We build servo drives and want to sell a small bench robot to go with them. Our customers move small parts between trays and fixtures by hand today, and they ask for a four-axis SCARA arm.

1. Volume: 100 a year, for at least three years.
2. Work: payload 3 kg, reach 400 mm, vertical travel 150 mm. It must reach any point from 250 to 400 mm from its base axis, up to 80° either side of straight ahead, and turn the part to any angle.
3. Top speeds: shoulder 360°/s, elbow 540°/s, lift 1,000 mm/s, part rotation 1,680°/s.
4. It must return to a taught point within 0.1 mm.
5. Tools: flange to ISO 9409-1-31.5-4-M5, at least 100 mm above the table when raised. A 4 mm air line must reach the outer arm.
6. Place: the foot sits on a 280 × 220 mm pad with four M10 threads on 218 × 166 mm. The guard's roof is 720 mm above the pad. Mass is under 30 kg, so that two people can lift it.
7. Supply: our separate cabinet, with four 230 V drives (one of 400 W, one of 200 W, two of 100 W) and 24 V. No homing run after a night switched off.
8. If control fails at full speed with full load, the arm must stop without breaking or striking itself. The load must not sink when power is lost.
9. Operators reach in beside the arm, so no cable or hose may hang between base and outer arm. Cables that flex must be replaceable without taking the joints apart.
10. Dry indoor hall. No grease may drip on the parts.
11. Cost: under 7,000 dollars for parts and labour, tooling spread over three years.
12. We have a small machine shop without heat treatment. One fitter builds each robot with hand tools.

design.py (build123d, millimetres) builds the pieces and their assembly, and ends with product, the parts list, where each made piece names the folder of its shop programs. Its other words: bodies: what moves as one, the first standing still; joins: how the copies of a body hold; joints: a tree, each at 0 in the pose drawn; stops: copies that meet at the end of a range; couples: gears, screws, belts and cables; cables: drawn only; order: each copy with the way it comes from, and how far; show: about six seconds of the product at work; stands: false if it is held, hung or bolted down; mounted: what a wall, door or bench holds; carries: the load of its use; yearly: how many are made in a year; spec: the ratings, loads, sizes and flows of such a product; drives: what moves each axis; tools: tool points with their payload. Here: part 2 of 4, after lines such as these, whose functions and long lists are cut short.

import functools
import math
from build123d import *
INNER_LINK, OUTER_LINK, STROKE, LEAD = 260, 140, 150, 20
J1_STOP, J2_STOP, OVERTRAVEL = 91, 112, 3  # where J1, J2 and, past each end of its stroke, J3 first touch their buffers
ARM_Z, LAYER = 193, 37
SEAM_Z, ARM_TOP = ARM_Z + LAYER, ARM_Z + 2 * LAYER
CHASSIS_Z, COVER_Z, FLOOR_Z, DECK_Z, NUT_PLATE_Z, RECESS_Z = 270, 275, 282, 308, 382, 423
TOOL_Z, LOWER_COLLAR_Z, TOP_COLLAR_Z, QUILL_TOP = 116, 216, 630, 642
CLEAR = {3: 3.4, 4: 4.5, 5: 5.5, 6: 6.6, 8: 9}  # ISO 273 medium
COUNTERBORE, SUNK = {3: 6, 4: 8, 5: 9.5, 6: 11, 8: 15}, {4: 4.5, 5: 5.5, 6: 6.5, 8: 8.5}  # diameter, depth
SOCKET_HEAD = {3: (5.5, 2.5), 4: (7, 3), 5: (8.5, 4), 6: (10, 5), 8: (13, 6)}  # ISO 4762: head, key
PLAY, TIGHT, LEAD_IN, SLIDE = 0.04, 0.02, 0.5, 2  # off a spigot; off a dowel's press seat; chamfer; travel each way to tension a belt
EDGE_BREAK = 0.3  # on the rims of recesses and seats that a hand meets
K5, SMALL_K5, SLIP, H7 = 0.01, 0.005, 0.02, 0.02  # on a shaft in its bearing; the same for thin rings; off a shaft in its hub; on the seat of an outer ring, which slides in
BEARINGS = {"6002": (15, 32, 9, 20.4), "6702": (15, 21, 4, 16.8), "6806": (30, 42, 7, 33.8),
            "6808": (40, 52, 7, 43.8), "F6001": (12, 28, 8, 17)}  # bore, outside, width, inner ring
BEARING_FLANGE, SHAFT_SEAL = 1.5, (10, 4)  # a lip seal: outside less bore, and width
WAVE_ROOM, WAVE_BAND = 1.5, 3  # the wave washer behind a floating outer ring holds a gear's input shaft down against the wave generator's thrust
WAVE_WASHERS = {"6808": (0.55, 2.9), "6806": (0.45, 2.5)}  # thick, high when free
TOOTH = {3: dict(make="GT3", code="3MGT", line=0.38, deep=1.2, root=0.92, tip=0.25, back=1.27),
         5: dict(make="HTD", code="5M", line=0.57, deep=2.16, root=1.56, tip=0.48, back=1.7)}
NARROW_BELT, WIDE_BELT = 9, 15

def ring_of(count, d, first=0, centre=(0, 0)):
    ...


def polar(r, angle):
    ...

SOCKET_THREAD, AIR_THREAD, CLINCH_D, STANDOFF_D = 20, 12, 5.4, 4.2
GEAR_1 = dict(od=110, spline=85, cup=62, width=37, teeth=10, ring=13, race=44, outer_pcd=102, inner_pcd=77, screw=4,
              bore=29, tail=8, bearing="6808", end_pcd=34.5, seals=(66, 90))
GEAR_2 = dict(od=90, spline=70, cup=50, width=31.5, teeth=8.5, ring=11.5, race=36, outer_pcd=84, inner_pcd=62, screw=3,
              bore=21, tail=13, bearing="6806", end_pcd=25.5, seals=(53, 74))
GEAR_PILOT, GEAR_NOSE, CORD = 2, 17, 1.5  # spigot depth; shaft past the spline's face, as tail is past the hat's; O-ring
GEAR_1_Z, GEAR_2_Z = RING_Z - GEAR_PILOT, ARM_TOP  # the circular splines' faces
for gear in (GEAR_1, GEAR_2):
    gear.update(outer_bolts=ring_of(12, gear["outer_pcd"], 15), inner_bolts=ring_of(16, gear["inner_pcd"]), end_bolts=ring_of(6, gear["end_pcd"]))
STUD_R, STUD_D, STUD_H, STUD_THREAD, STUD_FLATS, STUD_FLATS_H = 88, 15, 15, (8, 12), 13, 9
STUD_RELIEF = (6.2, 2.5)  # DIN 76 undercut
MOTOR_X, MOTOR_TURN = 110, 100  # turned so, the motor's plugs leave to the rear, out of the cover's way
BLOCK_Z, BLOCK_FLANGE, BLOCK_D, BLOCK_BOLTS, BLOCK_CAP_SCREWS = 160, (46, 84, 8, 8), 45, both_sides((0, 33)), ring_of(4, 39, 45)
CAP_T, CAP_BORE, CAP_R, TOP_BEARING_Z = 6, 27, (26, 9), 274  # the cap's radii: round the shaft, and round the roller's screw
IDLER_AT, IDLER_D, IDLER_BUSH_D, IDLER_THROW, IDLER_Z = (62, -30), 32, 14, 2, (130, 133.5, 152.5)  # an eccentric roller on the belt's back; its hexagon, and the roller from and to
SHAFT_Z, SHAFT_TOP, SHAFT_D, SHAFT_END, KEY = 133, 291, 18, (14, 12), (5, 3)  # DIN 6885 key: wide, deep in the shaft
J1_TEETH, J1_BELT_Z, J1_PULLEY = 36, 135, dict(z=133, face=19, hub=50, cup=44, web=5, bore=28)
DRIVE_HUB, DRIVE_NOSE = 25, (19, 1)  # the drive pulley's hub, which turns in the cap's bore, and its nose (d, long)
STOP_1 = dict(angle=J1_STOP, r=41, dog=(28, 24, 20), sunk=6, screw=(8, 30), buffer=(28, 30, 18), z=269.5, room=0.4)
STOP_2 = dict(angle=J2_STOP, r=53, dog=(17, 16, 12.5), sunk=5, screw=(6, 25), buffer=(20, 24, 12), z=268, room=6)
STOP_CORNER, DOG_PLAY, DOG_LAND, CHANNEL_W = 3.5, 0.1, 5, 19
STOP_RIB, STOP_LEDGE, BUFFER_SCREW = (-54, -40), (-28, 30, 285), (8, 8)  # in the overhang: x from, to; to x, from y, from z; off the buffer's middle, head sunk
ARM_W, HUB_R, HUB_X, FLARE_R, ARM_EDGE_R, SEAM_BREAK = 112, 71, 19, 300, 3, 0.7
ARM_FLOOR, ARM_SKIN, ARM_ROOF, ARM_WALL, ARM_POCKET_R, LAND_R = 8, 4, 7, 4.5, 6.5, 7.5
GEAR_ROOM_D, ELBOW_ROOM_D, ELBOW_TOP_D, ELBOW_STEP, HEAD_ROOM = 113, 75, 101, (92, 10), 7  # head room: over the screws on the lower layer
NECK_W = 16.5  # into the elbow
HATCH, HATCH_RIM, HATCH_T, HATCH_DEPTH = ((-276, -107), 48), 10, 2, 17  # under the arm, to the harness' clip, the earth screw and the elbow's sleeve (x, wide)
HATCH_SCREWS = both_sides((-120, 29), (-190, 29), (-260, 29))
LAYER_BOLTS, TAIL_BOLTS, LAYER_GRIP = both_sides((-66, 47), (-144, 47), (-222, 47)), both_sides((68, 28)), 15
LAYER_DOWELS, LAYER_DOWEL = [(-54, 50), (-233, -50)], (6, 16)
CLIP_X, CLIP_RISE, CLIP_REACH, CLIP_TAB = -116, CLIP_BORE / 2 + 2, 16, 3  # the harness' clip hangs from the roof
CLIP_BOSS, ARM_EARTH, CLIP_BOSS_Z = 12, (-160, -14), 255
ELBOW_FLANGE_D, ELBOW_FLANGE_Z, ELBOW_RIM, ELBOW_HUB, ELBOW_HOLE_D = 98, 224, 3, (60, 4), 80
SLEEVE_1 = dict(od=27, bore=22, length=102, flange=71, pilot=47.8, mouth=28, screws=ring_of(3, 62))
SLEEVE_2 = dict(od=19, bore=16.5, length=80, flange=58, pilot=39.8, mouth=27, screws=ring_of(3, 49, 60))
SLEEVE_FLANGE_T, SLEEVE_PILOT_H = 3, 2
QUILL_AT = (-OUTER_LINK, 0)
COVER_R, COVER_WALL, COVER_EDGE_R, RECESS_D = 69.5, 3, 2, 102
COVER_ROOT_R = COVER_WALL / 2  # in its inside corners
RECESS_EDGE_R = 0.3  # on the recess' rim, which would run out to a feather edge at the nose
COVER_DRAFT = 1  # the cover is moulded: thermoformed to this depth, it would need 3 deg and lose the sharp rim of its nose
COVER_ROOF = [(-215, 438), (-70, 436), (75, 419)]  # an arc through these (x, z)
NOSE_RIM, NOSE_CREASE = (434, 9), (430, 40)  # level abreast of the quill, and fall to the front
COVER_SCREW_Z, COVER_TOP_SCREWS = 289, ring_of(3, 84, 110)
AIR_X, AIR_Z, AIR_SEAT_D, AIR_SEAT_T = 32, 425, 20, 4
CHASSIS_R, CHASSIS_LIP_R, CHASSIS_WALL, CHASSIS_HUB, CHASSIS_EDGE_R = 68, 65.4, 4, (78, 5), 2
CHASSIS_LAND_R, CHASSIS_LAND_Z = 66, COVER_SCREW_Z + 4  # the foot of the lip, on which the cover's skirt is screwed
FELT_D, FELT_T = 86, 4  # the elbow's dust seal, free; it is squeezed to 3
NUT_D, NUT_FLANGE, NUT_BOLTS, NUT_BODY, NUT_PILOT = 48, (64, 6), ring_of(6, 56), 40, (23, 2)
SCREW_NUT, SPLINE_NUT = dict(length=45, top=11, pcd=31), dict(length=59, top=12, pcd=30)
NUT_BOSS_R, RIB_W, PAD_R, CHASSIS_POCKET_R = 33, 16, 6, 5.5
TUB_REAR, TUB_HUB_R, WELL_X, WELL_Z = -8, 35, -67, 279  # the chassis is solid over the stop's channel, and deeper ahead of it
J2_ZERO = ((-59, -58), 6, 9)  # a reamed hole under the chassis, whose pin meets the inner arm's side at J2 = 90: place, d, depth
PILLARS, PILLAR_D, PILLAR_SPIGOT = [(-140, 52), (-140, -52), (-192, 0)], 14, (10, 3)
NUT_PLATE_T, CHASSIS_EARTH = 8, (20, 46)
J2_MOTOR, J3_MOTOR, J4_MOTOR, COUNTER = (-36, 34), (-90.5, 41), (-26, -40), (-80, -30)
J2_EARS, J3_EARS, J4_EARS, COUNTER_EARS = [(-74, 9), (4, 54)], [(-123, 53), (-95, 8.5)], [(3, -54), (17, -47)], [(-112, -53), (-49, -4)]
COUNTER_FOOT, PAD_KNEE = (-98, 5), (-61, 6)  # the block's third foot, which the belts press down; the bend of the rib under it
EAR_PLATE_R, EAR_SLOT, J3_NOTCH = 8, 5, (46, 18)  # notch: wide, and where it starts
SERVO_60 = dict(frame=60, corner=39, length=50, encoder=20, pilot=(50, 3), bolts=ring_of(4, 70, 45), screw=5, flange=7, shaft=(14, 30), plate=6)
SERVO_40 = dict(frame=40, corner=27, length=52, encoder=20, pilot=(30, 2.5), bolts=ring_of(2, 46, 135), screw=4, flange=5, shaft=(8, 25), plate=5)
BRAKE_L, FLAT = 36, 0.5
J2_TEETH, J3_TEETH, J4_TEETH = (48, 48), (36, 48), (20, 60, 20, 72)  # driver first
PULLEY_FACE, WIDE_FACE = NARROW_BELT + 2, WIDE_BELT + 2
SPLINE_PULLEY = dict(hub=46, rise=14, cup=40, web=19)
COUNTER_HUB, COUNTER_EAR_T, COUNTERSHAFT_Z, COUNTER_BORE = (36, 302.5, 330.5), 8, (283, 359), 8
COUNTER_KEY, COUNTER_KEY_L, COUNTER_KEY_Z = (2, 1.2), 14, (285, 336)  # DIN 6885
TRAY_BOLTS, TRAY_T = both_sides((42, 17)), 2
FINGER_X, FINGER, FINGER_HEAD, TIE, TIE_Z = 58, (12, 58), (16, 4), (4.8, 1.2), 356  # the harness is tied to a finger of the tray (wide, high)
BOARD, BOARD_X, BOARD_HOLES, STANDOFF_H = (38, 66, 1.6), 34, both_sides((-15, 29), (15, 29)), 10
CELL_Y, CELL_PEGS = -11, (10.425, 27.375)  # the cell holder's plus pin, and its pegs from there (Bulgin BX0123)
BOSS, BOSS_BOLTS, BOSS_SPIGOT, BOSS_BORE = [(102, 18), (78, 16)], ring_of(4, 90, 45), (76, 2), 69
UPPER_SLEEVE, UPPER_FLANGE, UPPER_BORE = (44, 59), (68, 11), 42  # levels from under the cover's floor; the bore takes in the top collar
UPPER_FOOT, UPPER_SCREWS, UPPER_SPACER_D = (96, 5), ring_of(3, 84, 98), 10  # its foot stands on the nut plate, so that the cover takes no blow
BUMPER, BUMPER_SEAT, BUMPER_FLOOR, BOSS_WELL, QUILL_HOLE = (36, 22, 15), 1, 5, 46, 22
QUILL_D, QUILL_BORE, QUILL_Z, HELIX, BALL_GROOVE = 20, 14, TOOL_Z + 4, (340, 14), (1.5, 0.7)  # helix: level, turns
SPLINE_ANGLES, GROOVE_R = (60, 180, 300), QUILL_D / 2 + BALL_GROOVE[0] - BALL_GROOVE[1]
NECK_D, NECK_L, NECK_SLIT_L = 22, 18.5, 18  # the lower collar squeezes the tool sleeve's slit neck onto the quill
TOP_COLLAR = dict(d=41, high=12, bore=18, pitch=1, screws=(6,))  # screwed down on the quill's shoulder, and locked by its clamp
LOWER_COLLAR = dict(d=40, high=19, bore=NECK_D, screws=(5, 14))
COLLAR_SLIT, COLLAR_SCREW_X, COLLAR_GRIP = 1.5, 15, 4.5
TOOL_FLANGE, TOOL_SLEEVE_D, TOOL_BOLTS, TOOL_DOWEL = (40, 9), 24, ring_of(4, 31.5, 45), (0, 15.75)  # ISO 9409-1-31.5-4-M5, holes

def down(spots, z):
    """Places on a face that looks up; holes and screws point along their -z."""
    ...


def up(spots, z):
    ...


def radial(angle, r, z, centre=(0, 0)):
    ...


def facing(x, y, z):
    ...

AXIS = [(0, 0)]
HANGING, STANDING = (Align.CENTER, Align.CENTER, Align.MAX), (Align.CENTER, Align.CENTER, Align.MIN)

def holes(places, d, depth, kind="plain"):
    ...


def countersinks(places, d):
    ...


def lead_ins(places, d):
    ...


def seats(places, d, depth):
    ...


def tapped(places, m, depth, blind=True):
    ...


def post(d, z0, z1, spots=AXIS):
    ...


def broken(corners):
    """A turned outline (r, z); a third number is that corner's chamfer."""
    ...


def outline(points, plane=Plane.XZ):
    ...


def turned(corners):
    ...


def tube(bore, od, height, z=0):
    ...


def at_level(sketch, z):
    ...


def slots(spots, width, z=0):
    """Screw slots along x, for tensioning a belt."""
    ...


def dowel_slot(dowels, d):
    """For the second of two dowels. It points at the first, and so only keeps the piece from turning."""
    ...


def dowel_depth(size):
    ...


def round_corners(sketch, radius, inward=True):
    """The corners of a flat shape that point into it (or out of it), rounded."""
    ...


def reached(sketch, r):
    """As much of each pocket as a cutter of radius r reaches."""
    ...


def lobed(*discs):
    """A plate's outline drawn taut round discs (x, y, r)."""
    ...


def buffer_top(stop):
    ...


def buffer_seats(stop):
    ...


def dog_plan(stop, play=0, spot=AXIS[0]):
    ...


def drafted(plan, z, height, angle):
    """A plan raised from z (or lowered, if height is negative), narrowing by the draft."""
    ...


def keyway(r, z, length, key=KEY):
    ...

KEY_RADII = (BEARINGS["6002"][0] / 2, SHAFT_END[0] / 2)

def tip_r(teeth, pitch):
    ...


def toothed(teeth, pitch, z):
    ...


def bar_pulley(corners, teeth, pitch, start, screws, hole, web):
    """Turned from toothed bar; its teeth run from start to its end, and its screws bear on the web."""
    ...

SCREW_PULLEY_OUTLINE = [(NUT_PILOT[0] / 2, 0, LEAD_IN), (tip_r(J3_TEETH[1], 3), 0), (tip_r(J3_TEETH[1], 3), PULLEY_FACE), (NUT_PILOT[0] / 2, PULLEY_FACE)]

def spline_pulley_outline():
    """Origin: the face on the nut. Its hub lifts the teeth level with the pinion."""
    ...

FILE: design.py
def make_screw_pulley():
    return bar_pulley(SCREW_PULLEY_OUTLINE, J3_TEETH[1], 3, 0, ring_of(6, SCREW_NUT["pcd"]), CLEAR[4], PULLEY_FACE)


def make_spline_pulley():
    return bar_pulley(spline_pulley_outline(), J4_TEETH[3], 3, SPLINE_PULLEY["rise"], ring_of(6, SPLINE_NUT["pcd"]), CLEAR[4], SPLINE_PULLEY["web"])


def stock_pulley(teeth, bore, hub, hub_l, screw, nose=0, flange=1, face=PULLEY_FACE):
    """GT3 3MGT; the teeth start at z = 0, and the hub with its set screw is on top. One with a nose bears on a bearing's inner ring, and has a keyway."""
    rim, top = 2 * tip_r(teeth, 3) + 5, face + flange
    with BuildPart() as pulley:
        extrude(toothed(teeth, 3, 0), face, dir=(0, 0, 1))
        if flange:
            post(rim, -flange, 0)
            post(rim, face, top)
        post(hub, top, top + hub_l)
        if nose:
            post(hub, -flange - nose, -flange)
            Box(bore / 2 + 1, COUNTER_KEY[0], 2 * (top + hub_l), align=(Align.MAX, Align.CENTER, Align.CENTER), mode=Mode.SUBTRACT)
        holes(up(AXIS, -flange - nose), bore, top + hub_l + flange + nose)
        holes([radial(0, hub / 2, top + hub_l / 2)], screw, hub / 2)
    return pulley.part


def make_drive_pulley():
    """Flanged, HTD 5M, keyed; the nose of its hub bears on the bearing's inner ring."""
    face, top = WIDE_FACE, BLOCK_Z - J1_BELT_Z + 1
    with BuildPart() as pulley:
        extrude(toothed(J1_TEETH, 5, 0), face, dir=(0, 0, 1))
        post(2 * tip_r(J1_TEETH, 5) + 5, -1.5, 0)
        post(2 * tip_r(J1_TEETH, 5) + 5, face, face + 1)
        post(DRIVE_HUB, face, top - DRIVE_NOSE[1])
        post(DRIVE_NOSE[0], face, top)
        holes(up(AXIS, -1.5), 2 * KEY_RADII[0], top + 1.5)
        Box(KEY_RADII[0] + 2.1, KEY[0], 2 * top, align=(Align.MIN, Align.CENTER, Align.CENTER), mode=Mode.SUBTRACT)
    return pulley.part


def belt_line(wheels, out):
    """So far out from the belt's inner face. wheels: (centre, radius), anticlockwise; a roller on its back has a negative radius."""
    wheels, edges = [(Vector(centre), r + out) for centre, r in wheels], []
    pairs = list(zip(wheels, wheels[1:] + wheels[:1]))
    ways = [math.degrees(math.atan2((b - a).Y, (b - a).X) - math.acos((r - s) / (b - a).length)) for (a, r), (b, s) in pairs]
    for k, ((a, r), (b, s)) in enumerate(pairs):
        wrap = (ways[k] - ways[k - 1]) % 360 - 360 * (r < 0)
        edges += [Edge.make_three_point_arc(*[a + Vector(polar(r, ways[k] - share * wrap)) for share in (1, 0.5, 0)]),
                  Edge.make_line(a + Vector(polar(r, ways[k])), b + Vector(polar(s, ways[k])))]
    return Wire(edges)


def belt(wheels, pitch, width):
    """Its back, on the tips of the pulleys; the teeth lie in their grooves"""
    with BuildPart() as band:
        extrude(Face(belt_line(wheels, TOOTH[pitch]["back"]), [belt_line(wheels, 0)]), width, dir=(0, 0, 1))
    return band.part


def belt_name(wheels, pitch, width):
    form = TOOTH[pitch]
    return f"timing belt {form['make']} {pitch * round(belt_line(wheels, form['line']).length / pitch)}-{form['code']}-{width}"


def wheel(centre, teeth, pitch=3):
    return centre, tip_r(teeth, pitch)


# The 3 mm belts are tensioned by pulling the motor's plate, or the counter block, with a spring gauge while its screws are tightened.
# At J4's peak of 9 N m the first belt pulls 87 N and the second 262 N; they are good for 180 and 300.
J1_BELT = ([wheel(AXIS[0], J1_TEETH, 5), (IDLER_AT, -IDLER_D / 2 - TOOTH[5]["back"]), wheel((MOTOR_X, 0), J1_TEETH, 5)], 5, WIDE_BELT)
J2_BELT = ([wheel(J2_MOTOR, J2_TEETH[0]), wheel(AXIS[0], J2_TEETH[1])], 3, NARROW_BELT)
J3_BELT = ([wheel(J3_MOTOR, J3_TEETH[0]), wheel(QUILL_AT, J3_TEETH[1])], 3, NARROW_BELT)
J4_FIRST_BELT = ([wheel(J4_MOTOR, J4_TEETH[0]), wheel(COUNTER, J4_TEETH[1])], 3, NARROW_BELT)
J4_SECOND_BELT = ([wheel(COUNTER, J4_TEETH[2]), wheel(QUILL_AT, J4_TEETH[3])], 3, WIDE_BELT)


# ================================================================ inner arm: J1 at the origin, the elbow toward -x
ELBOW_AT = [(-INNER_LINK, 0)]
ROOF_BOSSES = [(CLIP_X, CLIP_REACH), ARM_EARTH]
DOGS = [(STOP_1, (STOP_1["r"], 0)), (STOP_2, (STOP_2["r"] - INNER_LINK, 0))]
GEAR_1_TOP = GEAR_1_Z + GEAR_1["width"] - ARM_Z  # in the lower layer


def at_elbow(spots):
    return [(x - INNER_LINK, y) for x, y in spots]


def arm_plan(wall=0):
    with BuildSketch() as plan:
        with Locations((-INNER_LINK / 2, 0)):
            SlotCenterToCenter(INNER_LINK, ARM_W - 2 * wall)
        with Locations((HUB_X, 0)):
            Circle(HUB_R - wall)
    return round_corners(plan.sketch, FLARE_R + wall)


def land(spot, toward, reach=20):
    """Round a screw, and out to the wall."""
    angle = math.degrees(math.atan2(toward[1], toward[0]))
    return lobed((*spot, LAND_R), (*[a + b for a, b in zip(spot, polar(reach, angle))], LAND_R))


def hollow_plan(upper, dog_land=True):
    """The harness channel and the pockets in the tail. The lower layer keeps a ring round the gear, and opens into the elbow; the upper one has a land under each dog."""
    lands = [land(spot, (0, spot[1])) for spot in LAYER_BOLTS] + [land(spot, spot) for spot in TAIL_BOLTS]
    if upper:
        shoulder, elbow = ((*spot, stop["dog"][0] / 2 + DOG_LAND) for stop, spot in DOGS)
        lands += [land(LAYER_DOWELS[0], (0, 1)), lobed(elbow, (*ELBOW_AT[0], 2 * elbow[2]))] + [lobed(shoulder, *[(x, y, LAND_R) for x, y in TAIL_BOLTS], (HUB_X + HUB_R, 0, 3 * LAND_R))] * dog_land
    else:
        lands += [land((x, y), (-x, -y)) for x, y in TAIL_BOLTS + [(-STUD_R, 0)]]
    with BuildSketch() as plan:
        add(arm_plan(ARM_WALL))
        add(lands, mode=Mode.SUBTRACT)
        with Locations(*ELBOW_AT):
            Circle(ELBOW_TOP_D / 2 + 4, mode=Mode.SUBTRACT)
        if not upper:
            Circle(GEAR_ROOM_D / 2 + 3.5, mode=Mode.SUBTRACT)
            Rectangle(LAND_R - LAYER_BOLTS[0][0], 2 * HUB_R, align=(Align.MAX, Align.CENTER), mode=Mode.SUBTRACT)
    pockets = reached(Sketch([face for face in plan.faces() if face.area > 400]), ARM_POCKET_R)
    with BuildSketch() as plan:
        add(pockets)
        if not upper:
            with Locations(*ELBOW_AT):
                Circle(ELBOW_ROOM_D / 2)
                Rectangle(ELBOW_ROOM_D, NECK_W, align=(Align.MIN, Align.CENTER))
    return round_corners(plan.sketch, 2)


def hatch_plan(rim=0):
    (x0, x1), wide = HATCH
    with BuildSketch() as plan:
        with Locations(((x0 + x1) / 2, 0)):
            RectangleRounded(x1 - x0 + 2 * rim, wide + 2 * rim, ARM_POCKET_R + rim)
    return plan.sketch


HATCH_COVER_RIM = HATCH_RIM - 0.3


def make_service_hatch():
    with BuildPart() as hatch:
        extrude(hatch_plan(HATCH_COVER_RIM), HATCH_T)
        holes(up(HATCH_SCREWS, 0), CLEAR[3], HATCH_T)
        countersinks(up(HATCH_SCREWS, 0), 6.7)
    return hatch.part


def make_lower_layer():
    _, seat, width, _ = BEARINGS[GEAR_1["bearing"]]
    with BuildPart() as layer:
        extrude(arm_plan(), LAYER)
        fillet(layer.edges().group_by(Axis.Z)[0], ARM_EDGE_R)
        chamfer(layer.edges().group_by(Axis.Z)[-1], SEAM_BREAK)
        extrude(at_level(hollow_plan(False), ARM_FLOOR), LAYER, dir=(0, 0, 1), mode=Mode.SUBTRACT)
        for rim, depth in ((HATCH_RIM, HATCH_T), (0, HATCH_DEPTH)):
            extrude(hatch_plan(rim), depth, mode=Mode.SUBTRACT)
            chamfer(layer.edges(Select.LAST).group_by(Axis.Z)[0], EDGE_BREAK)
        tapped(up(HATCH_SCREWS, HATCH_T), 3, ARM_FLOOR - HATCH_T, blind=False)
        holes(up(AXIS, 0), GEAR_ROOM_D, GEAR_1_TOP - 4)
        lead_ins(up(AXIS, 0), GEAR_ROOM_D)
        seats(up(AXIS, GEAR_1_TOP - 4), GEAR_1["od"], 4)
        seats(up(AXIS, GEAR_1_TOP), seat + H7, width + WAVE_ROOM)
        holes(up(AXIS, 0), seat - 4, LAYER)
        holes(down(GEAR_1["outer_bolts"], LAYER), CLEAR[4], LAYER - GEAR_1_TOP)
        tapped(down(SLEEVE_1["screws"], LAYER), 3, 6)
        seats(down(ELBOW_AT, LAYER), ELBOW_FLANGE_D, SEAM_Z - ELBOW_FLANGE_Z)
        tapped(down(at_elbow(GEAR_2["outer_bolts"]), ELBOW_FLANGE_Z - ARM_Z), 3, 10)
        holes(up(LAYER_BOLTS, 0), CLEAR[5], LAYER)
        holes(up(LAYER_BOLTS, 0), COUNTERBORE[5], LAYER - LAYER_GRIP)
        lead_ins(up(LAYER_BOLTS, 0), COUNTERBORE[5])
        tapped(down(TAIL_BOLTS, LAYER), 5, 12)
        seats(down(LAYER_DOWELS, LAYER), LAYER_DOWEL[0] - TIGHT, dowel_depth(LAYER_DOWEL))
        tapped(up([(-STUD_R, 0)], 0), STUD_THREAD[0], STUD_THREAD[1] + 2)
    return layer.part


def make_upper_layer():
    with BuildPart() as layer:
        extrude(arm_plan(), LAYER)
        fillet(layer.edges().group_by(Axis.Z)[-1], ARM_EDGE_R)
        chamfer(layer.edges().group_by(Axis.Z)[0], SEAM_BREAK)
        extrude(hollow_plan(True), LAYER - ARM_SKIN, dir=(0, 0, 1), mode=Mode.SUBTRACT)
        extrude(hollow_plan(True, False), HEAD_ROOM, dir=(0, 0, 1), mode=Mode.SUBTRACT)
        post(CLIP_BOSS, CLIP_BOSS_Z - SEAM_Z, LAYER - ARM_SKIN, ROOF_BOSSES)
        tapped(up(ROOF_BOSSES, CLIP_BOSS_Z - SEAM_Z), 4, 7)
        holes(up(ELBOW_AT, 0), ELBOW_TOP_D, ELBOW_STEP[1])
        holes(up(ELBOW_AT, 0), ELBOW_STEP[0], LAYER - ARM_ROOF)
        seats(down(ELBOW_AT, LAYER), ELBOW_HOLE_D, ARM_ROOF)
        for stop, spot in DOGS:
            extrude(at_level(dog_plan(stop, DOG_PLAY, spot), LAYER), -stop["sunk"], mode=Mode.SUBTRACT)
            tapped(down([spot], LAYER - stop["sunk"]), stop["screw"][0], 16)
        tapped(up(LAYER_BOLTS, 0), 5, 12)
        holes(down(TAIL_BOLTS, LAYER), CLEAR[5], LAYER)
        holes(down(TAIL_BOLTS, LAYER), COUNTERBORE[5], LAYER - LAYER_GRIP)
        seats(up(LAYER_DOWELS[:1], 0), LAYER_DOWEL[0], dowel_depth(LAYER_DOWEL))
        extrude(dowel_slot(LAYER_DOWELS, LAYER_DOWEL[0]), dowel_depth(LAYER_DOWEL), mode=Mode.SUBTRACT)
        chamfer(layer.edges(Select.LAST).group_by(Axis.Z)[0], LEAD_IN)
    return layer.part


STUD = [(0, -STUD_H), (STUD_D / 2, -STUD_H, 1), (STUD_D / 2, 0), (STUD_RELIEF[0] / 2, 0), (STUD_RELIEF[0] / 2, STUD_RELIEF[1]),
        (STUD_THREAD[0] / 2, STUD_RELIEF[1]), (STUD_THREAD[0] / 2, STUD_THREAD[1], 0.9), (0, STUD_THREAD[1])]


def stud_head_plan():
    with BuildSketch() as plan:
        RegularPolygon(STUD_FLATS / 2, 6, major_radius=False)
    return plan.sketch


def make_stop_stud():
    with BuildPart() as stud:
        revolve(outline(broken(STUD)), Axis.Z)
        with BuildSketch(Plane.XY.offset(-STUD_H)):
            Circle(STUD_D)
            add(stud_head_plan(), mode=Mode.SUBTRACT)
        extrude(amount=STUD_FLATS_H, mode=Mode.SUBTRACT)
    return stud.part


ELBOW_SEAL_Z = 3  # the floor of the shaft seal's bore, in the flange


def elbow_flange_outline():
    """Origin: the face on the lower layer. The gear's lower bearing goes in from above, its shaft seal from below."""
    (shaft, seat, width, _), (hub, drop) = BEARINGS[GEAR_2["bearing"]], ELBOW_HUB
    face, r, bore, seal = GEAR_2_Z - GEAR_2["width"] - ELBOW_FLANGE_Z, (ELBOW_FLANGE_D - PLAY) / 2, (seat + H7) / 2, (shaft + SHAFT_SEAL[0]) / 2
    return [(seal, -drop, LEAD_IN), (hub / 2, -drop, LEAD_IN), (hub / 2, 0), (r, 0, LEAD_IN), (r, face + ELBOW_RIM, LEAD_IN), (GEAR_2["od"] / 2, face + ELBOW_RIM, LEAD_IN),
            (GEAR_2["od"] / 2, face), (bore, face, LEAD_IN), (bore, face - width), (seat / 2 - 2, face - width), (seat / 2 - 2, ELBOW_SEAL_Z), (seal, ELBOW_SEAL_Z)]


def make_elbow_flange():
    with BuildPart() as flange:
        revolve(outline(broken(elbow_flange_outline())), Axis.Z)
        holes(up(GEAR_2["outer_bolts"], 0), CLEAR[3], GEAR_2_Z - GEAR_2["width"] - ELBOW_FLANGE_Z)
        tapped(up(SLEEVE_2["screws"], -ELBOW_HUB[1]), 3, 6)
    return flange.part


def sleeve_outline(size):
    """Origin: the flange's bearing face; the bell mouth lies behind it."""
    return [(size["mouth"] / 2, -SLEEVE_FLANGE_T), (size["flange"] / 2, -SLEEVE_FLANGE_T, LEAD_IN), (size["flange"] / 2, 0), (size["pilot"] / 2, 0),
            (size["pilot"] / 2, SLEEVE_PILOT_H, LEAD_IN), (size["od"] / 2, SLEEVE_PILOT_H), (size["od"] / 2, size["length"], 0.4),
            (size["bore"] / 2, size["length"], LEAD_IN), (size["bore"] / 2, SLEEVE_PILOT_H)]


def cable_sleeve(size):
    with BuildPart() as sleeve:
        revolve(outline(broken(sleeve_outline(size))), Axis.Z)
        holes(down(size["screws"], 0), CLEAR[3], SLEEVE_FLANGE_T)
    return sleeve.part


def make_shoulder_sleeve():
    return cable_sleeve(SLEEVE_1)


def make_elbow_sleeve():
    return cable_sleeve(SLEEVE_2)


# ================================================================ outer arm
def at_quill(spots):
    return [(x - OUTER_LINK, y) for x, y in spots]


def outer_plan(r):
    with BuildSketch() as plan:
        with Locations((-OUTER_LINK / 2, 0)):
            SlotCenterToCenter(OUTER_LINK, 2 * r)
    return plan.sketch


def tub_plan(rear=None):
    """The chassis' pockets: round the nut boss, its ribs, and the pads of the counter block and the J2 motor's plate. With rear, only what lies ahead of it."""
    def pad(*spots):
        return lobed(*[(x, y, PAD_R) for x, y in spots])
    rib = [QUILL_AT, COUNTER_FOOT, J2_EARS[0], PAD_KNEE, COUNTER_EARS[1]]
    pads = [pad(*pair) for pair in zip(rib, rib[1:])] + [pad(COUNTER_EARS[0], (COUNTER_EARS[0][0], -CHASSIS_R))]
    belt_room = lobed((0, 0, TUB_HUB_R), (*J2_MOTOR, CHASSIS_LIP_R - CHASSIS_WALL - J2_MOTOR[1] - 0.4))
    with BuildSketch() as plan:
        add(outer_plan(CHASSIS_LIP_R - CHASSIS_WALL))
        with Locations((rear or TUB_REAR, 0)):
            Rectangle(3 * CHASSIS_R, 2 * CHASSIS_R, align=(Align.MIN, Align.CENTER), mode=Mode.SUBTRACT)
        if not rear:
            add(belt_room)
        add(pads, mode=Mode.SUBTRACT)
        with Locations(QUILL_AT):
            Circle(NUT_BOSS_R, mode=Mode.SUBTRACT)
            Rectangle(RIB_W, 2 * CHASSIS_R, mode=Mode.SUBTRACT)
            Rectangle(CHASSIS_R, RIB_W, align=(Align.MAX, Align.CENTER), mode=Mode.SUBTRACT)
    return reached(plan.sketch, CHASSIS_POCKET_R)


def stop_channel():
    """Under the chassis, for the elbow's dog; its ends lie in the buffers' seats."""
    reach = J2_STOP + math.degrees(STOP_2["dog"][1] / STOP_2["r"])
    with BuildSketch() as plan:
        with BuildLine():
            way = CenterArc(AXIS[0], STOP_2["r"], -reach, 2 * reach)
        SlotArc(way, CHANNEL_W)
    return plan.sketch


def cover_screws(r, z):
    return [radial(180, r, z, QUILL_AT), radial(0, r, z)]


DECK, FLOOR, WELL, CHANNEL = (z - CHASSIS_Z for z in (DECK_Z, FLOOR_Z, WELL_Z, buffer_top(STOP_2)))  # in the chassis


def make_chassis():
    _, seat, width, _ = BEARINGS[GEAR_2["bearing"]]
    hub_d, hub_h = CHASSIS_HUB
    with BuildPart() as chassis:
        extrude(outer_plan(CHASSIS_R), COVER_Z - CHASSIS_Z)
        fillet(chassis.edges().group_by(Axis.Z)[0], CHASSIS_EDGE_R)
        extrude(outer_plan(CHASSIS_LAND_R), CHASSIS_LAND_Z - CHASSIS_Z)
        extrude(outer_plan(CHASSIS_LIP_R), DECK)
        chamfer(chassis.edges().group_by(Axis.Z)[-1], LEAD_IN)
        post(hub_d, -hub_h, 0)
        extrude(at_level(tub_plan(), DECK), DECK - FLOOR, dir=(0, 0, -1), mode=Mode.SUBTRACT)
        extrude(at_level(tub_plan(WELL_X), FLOOR), FLOOR - WELL, dir=(0, 0, -1), mode=Mode.SUBTRACT)
        extrude(stop_channel(), CHANNEL, dir=(0, 0, 1), mode=Mode.SUBTRACT)
        extrude(buffer_seats(STOP_2), CHANNEL, mode=Mode.SUBTRACT)
        seats(up(AXIS, -hub_h), GEAR_2["spline"], GEAR_PILOT)
        seats(up(AXIS, GEAR_PILOT - hub_h), seat + H7, width + WAVE_ROOM)
        holes(down(AXIS, FLOOR), seat - 3, FLOOR)
        holes(down(GEAR_2["inner_bolts"], FLOOR), CLEAR[3], FLOOR + hub_h)
        seats(up([J2_ZERO[0]], 0), *J2_ZERO[1:])
        seats(down([QUILL_AT], DECK), NUT_D, DECK)
        seats(up([QUILL_AT], 0), *BOSS_SPIGOT)
        tapped(up(at_quill(BOSS_BOLTS), 0), 4, WELL, blind=False)
        tapped(down(at_quill(NUT_BOLTS) + J2_EARS + J4_EARS + COUNTER_EARS + TRAY_BOLTS + [CHASSIS_EARTH], DECK), 4, 12)
        seats(down(PILLARS, DECK), *PILLAR_SPIGOT)
        tapped(down(PILLARS, DECK), 6, 20)
        tapped(cover_screws(CHASSIS_LAND_R, COVER_SCREW_Z - CHASSIS_Z), 3, 6)
    return chassis.part


def felt_plan():
    with BuildSketch() as plan:
        Circle(FELT_D / 2)
        Circle(CHASSIS_HUB[0] / 2, mode=Mode.SUBTRACT)
    return plan.sketch


def make_elbow_seal():
    with BuildPart() as seal:
        extrude(felt_plan(), FELT_T)
    return seal.part


def motor_plate_plan(servo, motor, ears):
    """Origin: the motor's axis."""
    ears = [(x - motor[0], y - motor[1]) for x, y in ears]
    body = [(0, 0, servo["pilot"][0] / 2 + 4.5), *[(x, y, 5) for x, y in servo["bolts"]]]
    if servo is SERVO_60:  # a narrow ear passes the J3 motor
        blank = round_corners(lobed(*body, (*ears[1], EAR_PLATE_R)) + lobed((*ears[0], EAR_PLATE_R), (ears[0][0] + 12, ears[0][1], EAR_PLATE_R)), 2)
    else:
        blank = lobed(*body, *[(x, y, EAR_PLATE_R) for x, y in ears])
    with BuildSketch() as plan:
        add(blank)
        Circle(servo["pilot"][0] / 2 + 0.1, mode=Mode.SUBTRACT)
        add(slots(ears, EAR_SLOT), mode=Mode.SUBTRACT)
    return plan.sketch


def motor_plate(servo, motor, ears):
    with BuildPart() as plate:
        extrude(motor_plate_plan(servo, motor, ears), servo["plate"], dir=(0, 0, 1))
        tapped(up(servo["bolts"], 0), servo["screw"], servo["plate"], blind=False)
    return plate.part


def make_j2_motor_plate():
    return motor_plate(SERVO_60, J2_MOTOR, J2_EARS)


def make_j3_motor_plate():
    return motor_plate(SERVO_40, J3_MOTOR, J3_EARS)


def make_j4_motor_plate():
    return motor_plate(SERVO_40, J4_MOTOR, J4_EARS)


COUNTER_SLOTS = [(x - COUNTER[0], y - COUNTER[1]) for x, y in COUNTER_EARS]

def counter_plan():
    """Three arms: to its two screws, and to its foot."""
    hub, foot = (0, 0, COUNTER_HUB[0] / 2 + 1), (COUNTER_FOOT[0] - COUNTER[0], COUNTER_FOOT[1] - COUNTER[1])
    arms = [lobed((0, 0, hub[2] - 4), *[(x + shift, y, PAD_R) for shift in (-SLIDE, SLIDE)]) for x, y in COUNTER_SLOTS] + [lobed((0, 0, hub[2] - 4), (*foot, PAD_R))]
    with BuildSketch() as plan:
        Circle(hub[2])
        add(arms)
    return round_corners(plan.sketch, 7)


def make_counter_block():
    """Origin: the face that lies on the chassis."""
    d, low, high = COUNTER_HUB
    with BuildPart() as block:
        extrude(counter_plan(), COUNTER_EAR_T, dir=(0, 0, 1))
        post(d, low - DECK_Z, high - DECK_Z)
        seats(down(AXIS, high - DECK_Z), BEARINGS["F6001"][1] + H7, high - low)
        lead_ins(up(AXIS, low - DECK_Z), BEARINGS["F6001"][1] + H7)
        extrude(slots(COUNTER_SLOTS, CLEAR[4]), COUNTER_EAR_T, mode=Mode.SUBTRACT)
    return block.part


COUNTER_BEARINGS = (COUNTER_HUB[1] - BEARING_FLANGE, COUNTER_HUB[2] + BEARING_FLANGE)  # their flanged faces


def countershaft_outline():
    """Origin: its lower end."""
    (bore, _, width, ring), (start, end) = BEARINGS["F6001"], COUNTERSHAFT_Z
    land, seat, collar, (low, high) = (COUNTER_BORE - SLIP) / 2, (bore + K5) / 2, ring // 2, (z - start for z in COUNTER_BEARINGS)
    return [(0, 0), (land, 0, LEAD_IN), (land, low + 0.5), (seat, low + 0.5, LEAD_IN), (seat, low + width), (collar, low + width), (collar, high - width), (seat, high - width),
            (seat, high - 0.5, LEAD_IN), (land, high - 0.5), (land, end - start, LEAD_IN), (0, end - start)]


def counter_keyways():
    return [keyway(COUNTER_BORE / 2, z - COUNTERSHAFT_Z[0], COUNTER_KEY_L, COUNTER_KEY) for z in COUNTER_KEY_Z]


def make_countershaft():
    with BuildPart() as shaft:
        revolve(outline(broken(countershaft_outline())), Axis.Z)
        for slot in counter_keyways():
            extrude(slot, COUNTER_KEY[0], mode=Mode.SUBTRACT)
    return shaft.part


def pillar_outline():
    (d, deep), high = PILLAR_SPIGOT, NUT_PLATE_Z - DECK_Z
    r, end = (d - PLAY) / 2, deep - 0.3
    return [(CLEAR[6] / 2, -end), (r, -end, LEAD_IN), (r, 0), (PILLAR_D / 2, 0), (PILLAR_D / 2, high), (r, high),
            (r, high + end, LEAD_IN), (CLEAR[6] / 2, high + end)]


def make_pillar():
    return turned(pillar_outline())


def nut_plate_plan():
    """Origin: the second axis. The J3 motor hangs through the notch."""
    blank = lobed(*[(x, y, 9) for x, y in PILLARS + J3_EARS + at_quill(UPPER_SCREWS)])
    with BuildSketch() as plan:
        add(blank)
        with Locations((J3_MOTOR[0], J3_NOTCH[1])):
            RectangleRounded(J3_NOTCH[0], CHASSIS_R, 5.5, align=(Align.CENTER, Align.MIN), mode=Mode.SUBTRACT)
    return round_corners(plan.sketch, 2, inward=False)


def make_nut_plate():
    with BuildPart() as plate:
        extrude(nut_plate_plan(), NUT_PLATE_T, dir=(0, 0, 1))
        seats(up([QUILL_AT], 0), NUT_D, NUT_PLATE_T)
        seats(up(PILLARS, 0), *PILLAR_SPIGOT)
        holes(up(PILLARS, 0), CLEAR[6], NUT_PLATE_T)
        tapped(up(at_quill(NUT_BOLTS + UPPER_SCREWS) + J3_EARS, 0), 4, NUT_PLATE_T, blind=False)
    return plate.part


BOARD_POSTS = [(BOARD_X + x, y) for x, y in BOARD_HOLES]


def tray_plan():
    blank = lobed(*[(x, y, 7) for x, y in BOARD_POSTS])
    with BuildSketch() as plan:
        add(blank)
        for spots, d in ((TRAY_BOLTS, CLEAR[4]), (BOARD_POSTS, STANDOFF_D)):
            with Locations(*spots):
                Circle(d / 2, mode=Mode.SUBTRACT)
    return plan.sketch


def make_board_tray():
    (wide, high), bent = FINGER, 2 * TRAY_T
    with BuildPart() as tray:
        extrude(tray_plan(), TRAY_T, dir=(0, 0, 1))
        with BuildSketch(Plane.XZ):
            with Locations((FINGER_X - TRAY_T, bent)):
                Circle(bent)
                Circle(TRAY_T, mode=Mode.SUBTRACT)
                Rectangle(bent, bent, align=(Align.MIN, Align.MAX), mode=Mode.INTERSECT)
        extrude(amount=wide / 2, both=True)
        with BuildSketch(Plane.YZ.offset(FINGER_X)):
            with Locations((0, high)):
                Rectangle(wide, high - bent, align=(Align.CENTER, Align.MAX))
                Rectangle(*FINGER_HEAD, align=(Align.CENTER, Align.MAX))
        extrude(amount=TRAY_T)
    return tray.part


def make_encoder_board():
    with BuildPart() as board:
        with BuildSketch():
            Rectangle(*BOARD[:2])
            with Locations(*BOARD_HOLES, *[(0, CELL_Y + y) for y in CELL_PEGS]):
                Circle(1.6, mode=Mode.SUBTRACT)
        extrude(amount=BOARD[2])
    return board.part


def cover_recess(wall):
    """Round the quill; with wall, its underside, whose corner is one wall rounder."""
    with BuildPart() as recess:
        with Locations((*QUILL_AT, RECESS_Z - wall)):
            Cone(RECESS_D / 2 + wall - 0.5, RECESS_D / 2 + wall + 0.5, 40, align=STANDING)
        fillet(recess.edges().group_by(Axis.Z)[0], COVER_ROOT_R + wall)
    return recess.part


def cover_body(wall):
    """The cover's outside or, with wall, its room; the nose slopes from the recess' rim down to a crease."""
    sections = []
    for angle in range(-120, 121, 20):
        front, side = math.cos(math.radians(angle)), math.sin(math.radians(angle))
        rim, crease = NOSE_RIM[0] - NOSE_RIM[1] * front, NOSE_CREASE[0] - NOSE_CREASE[1] * front
        slope = (crease - rim) / (COVER_R - RECESS_D / 2)
        rim -= wall * math.hypot(1, slope)
        near, far = RECESS_D / 2 - 3, COVER_R + 12
        plane = Plane((*QUILL_AT, 0), x_dir=(-front, -side, 0), z_dir=(-side, front, 0))
        sections.append(outline([(near, rim - 3 * slope), (far, rim + (far - RECESS_D / 2) * slope), (far, TOP_COLLAR_Z), (near, TOP_COLLAR_Z)], plane))
    roof, walls = [(x, z - wall) for x, z in COVER_ROOF], drafted(outer_plan(COVER_R - wall), COVER_Z, 200, COVER_DRAFT)
    recess = cover_recess(wall)
    with BuildPart() as body:
        add(walls)
        with BuildSketch(Plane.XZ):
            with BuildLine():
                ThreePointArc(*roof)
                Polyline(roof[-1], (roof[-1][0], TOP_COLLAR_Z), (roof[0][0], TOP_COLLAR_Z), roof[0])
            make_face()
        extrude(amount=2 * COVER_R, both=True, mode=Mode.SUBTRACT)
        add(recess, mode=Mode.SUBTRACT)
        loft(sections, mode=Mode.SUBTRACT)
    return body.part


def cover_r(z):
    return COVER_R - (z - COVER_Z) * math.tan(math.radians(COVER_DRAFT))


def cover_shoulder(body, wall):
    """The edges where its sides meet its top."""
    return [e for e in body.edges() if e.bounding_box().min.Z > COVER_Z + 10
            and math.dist((min(max((e @ 0.5).X, -OUTER_LINK), 0), 0), tuple(e @ 0.5)[:2]) > cover_r((e @ 0.5).Z) - wall - 0.1]


def recess_rim(body):
    """The edges where the recess meets the nose and the roof."""
    return [e for e in body.edges().filter_by(GeomType.BSPLINE) if math.dist(QUILL_AT, tuple(e @ 0.5)[:2]) < RECESS_D / 2 + COVER_WALL + 1]


def cover_outside():
    body = cover_body(0)
    with BuildPart() as outside:
        add(body)
        fillet(recess_rim(outside.part), RECESS_EDGE_R)
        fillet(cover_shoulder(outside.part, 0), COVER_EDGE_R)
        post(AIR_SEAT_D, AIR_Z - 4, AIR_Z, [(AIR_X, 0)])
        with Locations((AIR_X, 0, AIR_Z)):
            Cylinder(AIR_SEAT_D / 2, 5, align=STANDING, mode=Mode.SUBTRACT)
    return outside.part


def cover_room():
    body = cover_body(COVER_WALL)
    with BuildPart() as room:
        add(body)
        fillet(cover_shoulder(room.part, COVER_WALL) + recess_rim(room.part), COVER_ROOT_R)
        with Locations((AIR_X, 0, AIR_Z - AIR_SEAT_T)):
            Cone(AIR_SEAT_D / 2 + 1, AIR_SEAT_D / 2 + 2, AIR_SEAT_T, align=STANDING, mode=Mode.SUBTRACT)
        fillet(room.edges(Select.LAST).filter_by(GeomType.BSPLINE), COVER_ROOT_R)
    return room.part


COVER_SIDE_SCREWS = cover_screws(cover_r(COVER_SCREW_Z), COVER_SCREW_Z)


def cover_pins():
    """The moulded holes in its top."""
    with BuildPart() as pins:
        post(AIR_THREAD + 0.4, AIR_Z - AIR_SEAT_T, AIR_Z, [(AIR_X, 0)])
        post(UPPER_FLANGE[0] + 1, RECESS_Z - COVER_WALL, RECESS_Z, [QUILL_AT])
        post(CLEAR[4], RECESS_Z - COVER_WALL, RECESS_Z, at_quill(COVER_TOP_SCREWS))
        with Locations(*down(at_quill(COVER_TOP_SCREWS), RECESS_Z)):
            Cone(0, 4.5, 4.5, align=HANGING)
    return pins.part


def make_outer_cover():
    """Origin: on the floor, on the second axis. It lifts off over the upper sleeve and the top collar."""
    outside, room, pins = cover_outside(), cover_room(), cover_pins()
    with BuildPart() as cover:
        add(outside)
        add([room, pins], mode=Mode.SUBTRACT)
        holes(COVER_SIDE_SCREWS, CLEAR[3], 2 * COVER_WALL)
        countersinks(COVER_SIDE_SCREWS, 6.7)
    return cover.part


# The faces that the bumpers stand on.
LOW_BUMPER_Z = LOWER_COLLAR_Z + LOWER_COLLAR["high"] + OVERTRAVEL + BUMPER[2]
TOP_BUMPER_Z, UPPER_SLEEVE_Z = TOP_COLLAR_Z - STROKE - OVERTRAVEL - BUMPER[2], RECESS_Z - COVER_WALL


def boss_outline():
    """Origin: the face on the chassis. The lower collar rises into its well."""
    ((d1, h1), (d2, h2)), well = BOSS, BOSS_WELL
    r, end, seat, floor = (BOSS_SPIGOT[0] - PLAY) / 2, -h1 - h2, (BUMPER[0] + 0.2) / 2, LOW_BUMPER_Z - CHASSIS_Z
    return [(BOSS_BORE / 2, BOSS_SPIGOT[1] - 0.2, LEAD_IN), (r, BOSS_SPIGOT[1] - 0.2, LEAD_IN), (r, 0), (d1 / 2, 0), (d1 / 2, -h1, 1.5), (d2 / 2, -h1), (d2 / 2, end, 1.5),
            (well / 2, end, LEAD_IN), (well / 2, floor - BUMPER_SEAT), (seat, floor - BUMPER_SEAT), (seat, floor), (QUILL_HOLE / 2, floor),
            (QUILL_HOLE / 2, floor + BUMPER_FLOOR), (BOSS_BORE / 2, floor + BUMPER_FLOOR)]


def make_stepped_boss():
    with BuildPart() as boss:
        revolve(outline(broken(boss_outline())), Axis.Z)
        holes(down(BOSS_BOLTS, 0), CLEAR[4], BOSS[0][1])
        holes(up(BOSS_BOLTS, -BOSS[0][1]), COUNTERBORE[4], 5)
    return boss.part


def upper_sleeve_outline():
    """Origin: the top of its foot, on which the cover lies."""
    (d, high), (flange, t), (foot, deep) = UPPER_SLEEVE, UPPER_FLANGE, UPPER_FOOT
    bore, seat, floor, room = UPPER_BORE / 2, (BUMPER[0] + 0.2) / 2, TOP_BUMPER_Z - UPPER_SLEEVE_Z, BUMPER[0] / 2
    return [(bore, -deep, LEAD_IN), (foot / 2, -deep, LEAD_IN), (foot / 2, 0, LEAD_IN), (flange / 2, 0), (flange / 2, t, 1), (d / 2, t), (d / 2, high, 0.2),
            (bore, high, 0.2), (bore, floor + BUMPER_SEAT), (seat, floor + BUMPER_SEAT), (seat, floor), (QUILL_HOLE / 2, floor),
            (QUILL_HOLE / 2, floor - BUMPER_FLOOR), (room, floor - BUMPER_FLOOR), (room, 0), (bore, 0)]


def make_upper_sleeve():
    with BuildPart() as sleeve:
        revolve(outline(broken(upper_sleeve_outline())), Axis.Z)
        holes(down(UPPER_SCREWS, 0), CLEAR[4], UPPER_FOOT[1])
        countersinks(down(UPPER_SCREWS, 0), 9)
        tapped(down(COVER_TOP_SCREWS, 0), 4, UPPER_FOOT[1], blind=False)
    return sleeve.part


# ================================================================ quill
def collar_outline(size, untapped=0):
    bore, r, high, mouth = (size["bore"] - untapped) / 2, size["d"] / 2, size["high"], LEAD_IN / (2 if "pitch" in size else 1) + untapped / 2
    return [(bore, 0, mouth), (r, 0, 0.8), (r, high, 0.8), (bore, high, mouth)]


def collar_screws(size):
    return [Pos(COLLAR_SCREW_X, COLLAR_GRIP, z) * Rot(-90, 0, 0) for z in size["screws"]]


def collar_seat(screw):
    with BuildSketch(Plane(screw)) as seat:
        with Locations((COUNTERBORE[4] / 2, 0)):
            SlotCenterToCenter(COUNTERBORE[4], COUNTERBORE[4] - 0.5)
    return seat.sketch


def collar(size):
    screws, r = collar_screws(size), size["d"] / 2
    with BuildPart() as ring:
        revolve(outline(broken(collar_outline(size))), Axis.Z)
        Box(2 * r, COLLAR_SLIT, 2 * size["high"], align=(Align.MIN, Align.CENTER, Align.CENTER), mode=Mode.SUBTRACT)
        for screw in screws:
            extrude(collar_seat(screw), r, mode=Mode.SUBTRACT)
        holes(screws, CLEAR[4], COLLAR_GRIP)
        tapped(screws, 4, COLLAR_GRIP + r - 3, blind=False)
    return ring.part


def make_top_collar():
    return collar(TOP_COLLAR)


def make_lower_collar():
    return collar(LOWER_COLLAR)


TOOL_SHOULDER = LOWER_COLLAR_Z - TOOL_Z
TOOL_L = TOOL_SHOULDER + NECK_L
TOOL_OUTLINE = [(QUILL_D / 2, 0, LEAD_IN), (TOOL_FLANGE[0] / 2, 0, 0.8), (TOOL_FLANGE[0] / 2, TOOL_FLANGE[1], 0.8), (TOOL_SLEEVE_D / 2, TOOL_FLANGE[1]),
                (TOOL_SLEEVE_D / 2, TOOL_SHOULDER), ((NECK_D - SLIP) / 2, TOOL_SHOULDER), ((NECK_D - SLIP) / 2, TOOL_L, 0.3), (QUILL_D / 2, TOOL_L, 0.3)]
TOOL_SET_Z, FLUTE_Z, FLUTE_R = 6, TOOL_FLANGE[1] + 4, GROOVE_R + (TOOL_SLEEVE_D - QUILL_D) / 2  # the flutes run on from the spline's grooves


def make_tool_flange():
    with BuildPart() as flange:
        revolve(outline(broken(TOOL_OUTLINE)), Axis.Z)
        with Locations(*down([polar(FLUTE_R, angle) for angle in SPLINE_ANGLES], FLUTE_Z)):
            Cylinder(BALL_GROOVE[0], TOOL_SHOULDER, align=STANDING, mode=Mode.SUBTRACT)
            Sphere(BALL_GROOVE[0], mode=Mode.SUBTRACT)
        with Locations((0, 0, TOOL_L)):
            Box(COLLAR_SLIT, TOOL_SLEEVE_D, NECK_SLIT_L, align=HANGING, mode=Mode.SUBTRACT)
        tapped(up(TOOL_BOLTS, 0), 5, TOOL_FLANGE[1], blind=False)
        seats(up([TOOL_DOWEL], 0), 5, 5)
        tapped([radial(0, TOOL_FLANGE[0] / 2, TOOL_SET_Z)], 4, TOOL_FLANGE[0] / 2, blind=False)
    return flange.part


# ================================================================ standard parts
def shank(m, length, top=0):
    return [(m / 2, top), (m / 2, -length, 0.1 * m), (0, -length)]


def keyed(corners, key, top, deep):
    with BuildPart() as screw:
        revolve(outline(broken(corners)), Axis.Z)
        with BuildSketch(Plane.XY.offset(top)):
            RegularPolygon(key / 2, 6, major_radius=False)
        extrude(amount=-deep, mode=Mode.SUBTRACT)
    return screw.part


@functools.cache
def cap_screw(m, length):
    head, key = SOCKET_HEAD[m]
    return keyed([(0, m), (head / 2, m, 0.1 * m), (head / 2, 0), *shank(m, length)], key, m, 0.55 * m)


@functools.cache
def flat_screw(m, length):
    return keyed([(0, 0), (1.12 * m, 0), *shank(m, length, -0.62 * m)], 0.62 * m, 0, 0.44 * m)


@functools.cache
def set_screw(m, length):
    return keyed([(0, 0), *shank(m, length)], m / 2, 0, 0.39 * length)


@functools.cache
def pan_screw(m, length):
    return keyed([(0, 0.84 * m), (m, 0.84 * m, 0.45 * m), (m, 0), *shank(m, length)], 0.6 * m, 0.84 * m, 0.5 * m)


def dowel(d, length):
    return turned([(0, 0), (d / 2, 0, d / 10), (d / 2, length, d / 10), (0, length)])


def hex_nut(m, flats, high):
    with BuildPart() as nut:
        with BuildSketch():
            RegularPolygon(flats / 2, 6, major_radius=False)
            Circle(m / 2, mode=Mode.SUBTRACT)
        extrude(amount=high)
    return nut.part


def o_ring(bore):
    with BuildPart() as ring:
        Torus((bore + CORD) / 2, CORD / 2)
    return ring.part


def parallel_key(length, size=KEY):
    """DIN 6885 A; origin: its lower end, on the keyway's floor."""
    with BuildPart() as key:
        extrude(keyway(size[1], 0, length, size), size[0])
    return key.part


def raceway(r, width):
    return [(r, width / 2 - 1), (r - 0.4, width / 2 - 0.6), (r - 0.4, width / 2 + 0.6), (r, width / 2 + 1)]


def inner_ring(name):
    bore, _, width, ring = BEARINGS[name]
    return turned([(bore / 2, 0), (ring / 2, 0), *raceway(ring / 2, width), (ring / 2, width), (bore / 2, width)])


def outer_ring(name):
    """With the balls and shields; a flanged one has its flange at z = 0."""
    _, od, width, ring = BEARINGS[name]
    r, land = ring / 2 + 0.02, od / 2 - (od - ring) / 5
    rim = [(od / 2 + BEARING_FLANGE, 0), (od / 2 + BEARING_FLANGE, BEARING_FLANGE), (od / 2, BEARING_FLANGE)] if name[0] == "F" else [(od / 2, 0)]
    return turned([(r, 0.3), (land, 0.3), (land, 0), *rim, (od / 2, width), (land, width), (land, width - 0.3), (r, width - 0.3), *raceway(r, width)[::-1]])


def shaft_seal(name):
    """For the shaft of that bearing; its open side, toward the grease, is up, and its lip is drawn into the shaft."""
    r, out, wide = BEARINGS[name][0] / 2, (BEARINGS[name][0] + SHAFT_SEAL[0] + 0.1) / 2, SHAFT_SEAL[1]
    return turned([(r + 1, 0), (out, 0, 0.4), (out, wide), (out - 1.2, wide), (out - 1.2, 1.2), (r + 1.8, 1.2), (r + 1.2, wide - 0.4), (r + 0.4, wide - 0.4), (r - 0.1, wide - 1.2)])


def wave_washer(name):
    """For the outer ring of that bearing; it is drawn a tenth into each face that it presses on."""
    thick = WAVE_WASHERS[name][0]
    od, low, high = BEARINGS[name][1] - 0.5, -0.1, WAVE_ROOM + 0.1 - thick
    half = od / 4 - 0.4
    with BuildPart() as washer:
        with BuildSketch(Plane.XZ):
            with BuildLine():
                waves = [Spline([(k * half, (low, high)[k % 2] + lift) for k in range(-3, 4)], tangents=[(1, 0)] * 7) for lift in (0, thick)]
                for end in (0, 1):
                    Line(waves[0] @ end, waves[1] @ end)
            make_face()
        extrude(amount=od, both=True)
        add(tube(od - 2 * WAVE_BAND, od, 3 * WAVE_ROOM, -WAVE_ROOM), mode=Mode.INTERSECT)
    return washer.part


def buffer(stop):
    with BuildPart() as block:
        with BuildSketch():
            RectangleRounded(*stop["buffer"][:2], STOP_CORNER)
        extrude(amount=stop["buffer"][2])
        if stop is STOP_1:
            holes(up([(0, BUFFER_SCREW[0])], 0), CLEAR[4], stop["buffer"][2])
            holes(up([(0, BUFFER_SCREW[0])], 0), COUNTERBORE[4], BUFFER_SCREW[1])
    return block.part


# ================================================================ bought units
def make_idler_bush():
    """The tension roller's eccentric, with its hexagon; origin: on the floor, on the roller's axis."""
    r, (start, low, high) = IDLER_BUSH_D / 2, IDLER_Z
    with BuildPart() as bush:
        revolve(outline([(0, low - 0.5), (r, low - 0.5), (r, low + 3), (r + 2, low + 5), (r, low + 7), (r, high - 7), (r + 2, high - 5), (r, high - 3),
                         (r, BLOCK_Z - CAP_T), (0, BLOCK_Z - CAP_T)]), Axis.Z)
        with BuildSketch(Plane.XY.offset(start)):
            RegularPolygon(r + 1.5, 6, major_radius=False)
        extrude(amount=low - 0.5 - start)
        holes(up([(IDLER_THROW, 0)], start), CLEAR[6], BLOCK_Z)
    return bush.part


def make_idler_roller():
    r, (_, low, high) = IDLER_BUSH_D / 2 + 0.04, IDLER_Z
    return turned([(r, low), (IDLER_D / 2, low, LEAD_IN), (IDLER_D / 2, high, LEAD_IN), (r, high), (r, high - 3), (r + 2, high - 5), (r, high - 7), (r, low + 7), (r + 2, low + 5), (r, low + 3)])


def seal_groove(bore, z, way):
    r = (bore + CORD) / 2
    return [(r - way, z), (r - way, z + way * SEAL_DEPTH), (r + way, z + way * SEAL_DEPTH), (r + way, z)]


SEAL_DEPTH = 1.15


def rollers(gear, gap):
    middle = (gear["ring"] + gear["width"] - 3.5) / 2 + 1
    return [(gear["race"] + gap, middle - 3.5), (gear["race"] - 3.5 + gap, middle), (gear["race"] + gap, middle + 3.5)]


def circular_spline(gear):
    """With the inner ring of the output bearing. Origin: its mounting face."""
    cup, top = gear["cup"] / 2, gear["width"] - 4.5
    with BuildPart() as spline:
        revolve(outline(broken([(cup + 0.1, 0), *seal_groove(gear["seals"][0], 0, 1), (gear["spline"] / 2 - PLAY / 2, 0, 0.4), (gear["spline"] / 2 - PLAY / 2, gear["teeth"]),
                                (gear["race"], gear["teeth"]), *rollers(gear, 0), (gear["race"], top), (cup + 2, top), (cup + 2, gear["teeth"]), (cup + 0.1, gear["teeth"])])), Axis.Z)
        holes(up(gear["inner_bolts"], 0), gear["screw"], 11)
    return spline.part


def flexspline(gear, hole):
    """The hat, with the output bearing's outer ring, rollers and lip seal."""
    cup, wide, race, r = gear["cup"] / 2, gear["width"], gear["race"] + 0.05, (gear["od"] - PLAY) / 2
    with BuildPart() as hat:
        revolve(outline(broken([(cup - 0.8, 1), (cup, 1), (cup, wide - 2.3), (race - 1, wide - 2.3), (race - 1, wide - 3.5), (race, wide - 3.5), *rollers(gear, 0.05)[::-1],
                                (race, gear["ring"]), (r, gear["ring"], 0.4), (r, wide, 0.4), *seal_groove(gear["seals"][1], wide, -1),
                                (race - 1, wide), (race - 1, wide - 1.5), (cup - 0.8, wide - 1.5)])), Axis.Z)
        holes(down(gear["outer_bolts"], wide), hole, wide - gear["ring"])
    return hat.part


def wave_generator(gear):
    """The hollow input shaft, with the cam and its thin bearing."""
    seat, ring = BEARINGS[gear["bearing"]][0] + K5, BEARINGS[gear["bearing"]][3]
    cam, wide, bore, end = gear["cup"] / 2 - 0.9, gear["width"], gear["bore"] / 2, gear["width"] + gear["tail"]
    with BuildPart() as shaft:
        revolve(outline(broken([(bore, -GEAR_NOSE, 0.4), (seat / 2, -GEAR_NOSE, 0.4), (seat / 2, 0), (ring / 2, 0), (ring / 2, 1.5), (cam, 1.5), (cam, gear["teeth"]),
                                (ring / 2, gear["teeth"]), (ring / 2, wide), (seat / 2, wide), (seat / 2, end, 0.4), (bore, end, 0.4)])), Axis.Z)
        holes(up(gear["end_bolts"], -GEAR_NOSE), 3, 9)
    return shaft.part


def rotor_outline(shaft, core, length, gap=0):
    """Shaft and magnets; with gap, their room in the case."""
    (d, out), air = shaft, 8 * gap
    r = d / 2 + gap
    return [(0, -out), (r, -out, 0.5), (r, 9 - gap), (r + 2, 9 - gap), (r + 2, 13 - air), (core / 2 + air, 13 - air), (core / 2 + air, length - 10 + air),
            (r + 2, length - 10 + air), (r + 2, length - 7 + gap), (r, length - 7 + gap), (r, length + 6 + gap), (0, length + 6 + gap)]


def servo_plan(servo, relieved=True):
    with BuildSketch() as plan:
        Rectangle(servo["frame"], servo["frame"])
        Circle(servo["corner"], mode=Mode.INTERSECT)
        if relieved:
            for x, y in ring_of(4, 2 * math.hypot(*servo["bolts"][0]), 45):
                with Locations((1.5 * x, 1.5 * y)):
                    SlotCenterToCenter(math.hypot(x, y), SOCKET_HEAD[servo["screw"]][0] + 1, rotation=math.degrees(math.atan2(y, x)), mode=Mode.SUBTRACT)
    return plan.sketch


# Each lead's plug is small enough to be drawn through the elbow's sleeve.
PLUG, POWER_PLUG_Z, ENCODER_PLUG_Z, J3_PLUGS = (12, 12, 8), 32, 10, (14, 24, 34)  # long, wide, high; on the case; on the encoder; J3's power, brake and encoder


def side_plugs(servo, levels):
    for z in levels:
        with Locations((servo["frame"] / 2, 0, z)):
            Box(*PLUG, align=(Align.MIN, Align.CENTER, Align.CENTER))


def servo_case(servo, plugs=(POWER_PLUG_Z,)):
    """Origin: the mounting face; the shaft points to -z."""
    room = turned(rotor_outline(servo["shaft"], servo["frame"] / 2, servo["length"], 0.04))
    with BuildPart() as case:
        extrude(servo_plan(servo, False), servo["flange"])
        extrude(servo_plan(servo), servo["length"])
        post(servo["pilot"][0], -servo["pilot"][1], 0)
        side_plugs(servo, plugs)
        add(room, mode=Mode.SUBTRACT)
        holes(up(servo["bolts"], 0), CLEAR[servo["screw"]], servo["flange"])
    return case.part


def servo_rotor(servo, longer=0):
    d, out = servo["shaft"]
    with BuildPart() as rotor:
        revolve(outline(broken(rotor_outline(servo["shaft"], servo["frame"] / 2, servo["length"]))), Axis.Z)
        post(d, servo["length"], servo["length"] + longer + 8)
        post(servo["frame"] / 2, servo["length"] + longer + 8, servo["length"] + longer + 10)
        if longer:
            post(servo["frame"] * 0.7, servo["length"] + 6, servo["length"] + 9)
        with Locations((d / 2 - FLAT, 0, -out)):
            Box(2, d, out - 4, align=(Align.MIN, Align.CENTER, Align.MIN), mode=Mode.SUBTRACT)
    return rotor.part


def servo_encoder(servo, plugs=(ENCODER_PLUG_Z,)):
    with BuildPart() as cap:
        extrude(servo_plan(servo), servo["encoder"])
        holes(up(AXIS, 0), servo["frame"] / 2 + 6, 13)
        side_plugs(servo, plugs)
    return cap.part


def servo_brake(servo):
    with BuildPart() as brake:
        extrude(servo_plan(servo), BRAKE_L)
        holes(up(AXIS, 0), servo["frame"] * 0.7 + 1, 9.3)
        holes(up(AXIS, 0), servo["shaft"][0] + 2, BRAKE_L)
    return brake.part


# The J1 servo: origin on its face, the terminal box toward -y.
J1_SERVO = dict(d=117, foot=(115, 39), cap=98, shoulder=120, top=(105, 136), shaft=(14, 30), core=48)
LUG_ANGLES, LUG_R, LUG_W = (45, 135, 225, 315), 62, 23
BOX, BOX_Z, BOX_FACE, LID_T = (42, 76), 72, 86, 2.5
LID_SCREWS, BOX_SCREWS = [(x, BOX_Z + z) for x in (-17, 17) for z in (-33, 33)], [(-73, 101), (-79, 41)]
ENCODER_SOCKET, POWER_SOCKET, VENT_AT = (13, 122, 57, 84), (15, 23, 68, 90), (245, 65, 15)  # d, level, from, to; angle, radius, level
EARTH_SCREW_AT, MOTOR_THREAD, LEAD_BOSS = (224, 10), 12, (9, 67, 5)  # the boss between the encoder's socket and the box: d, radius, high


def lugs(rib, width, side):
    with BuildPart() as part:
        for angle in LUG_ANGLES:
            extrude(Rot(0, 0, angle) * outline([(50, side[0][1]), *[(r + rib, z) for r, z in side], (50, side[-1][1])]), width / 2, both=True)
    return part.part


def motor_screws():
    return [facing(x, BOX_FACE + LID_T, z) for x, z in LID_SCREWS] + [Pos(-BOX[0] / 2, y, z) * Rot(0, -90, 0) for y, z in BOX_SCREWS]
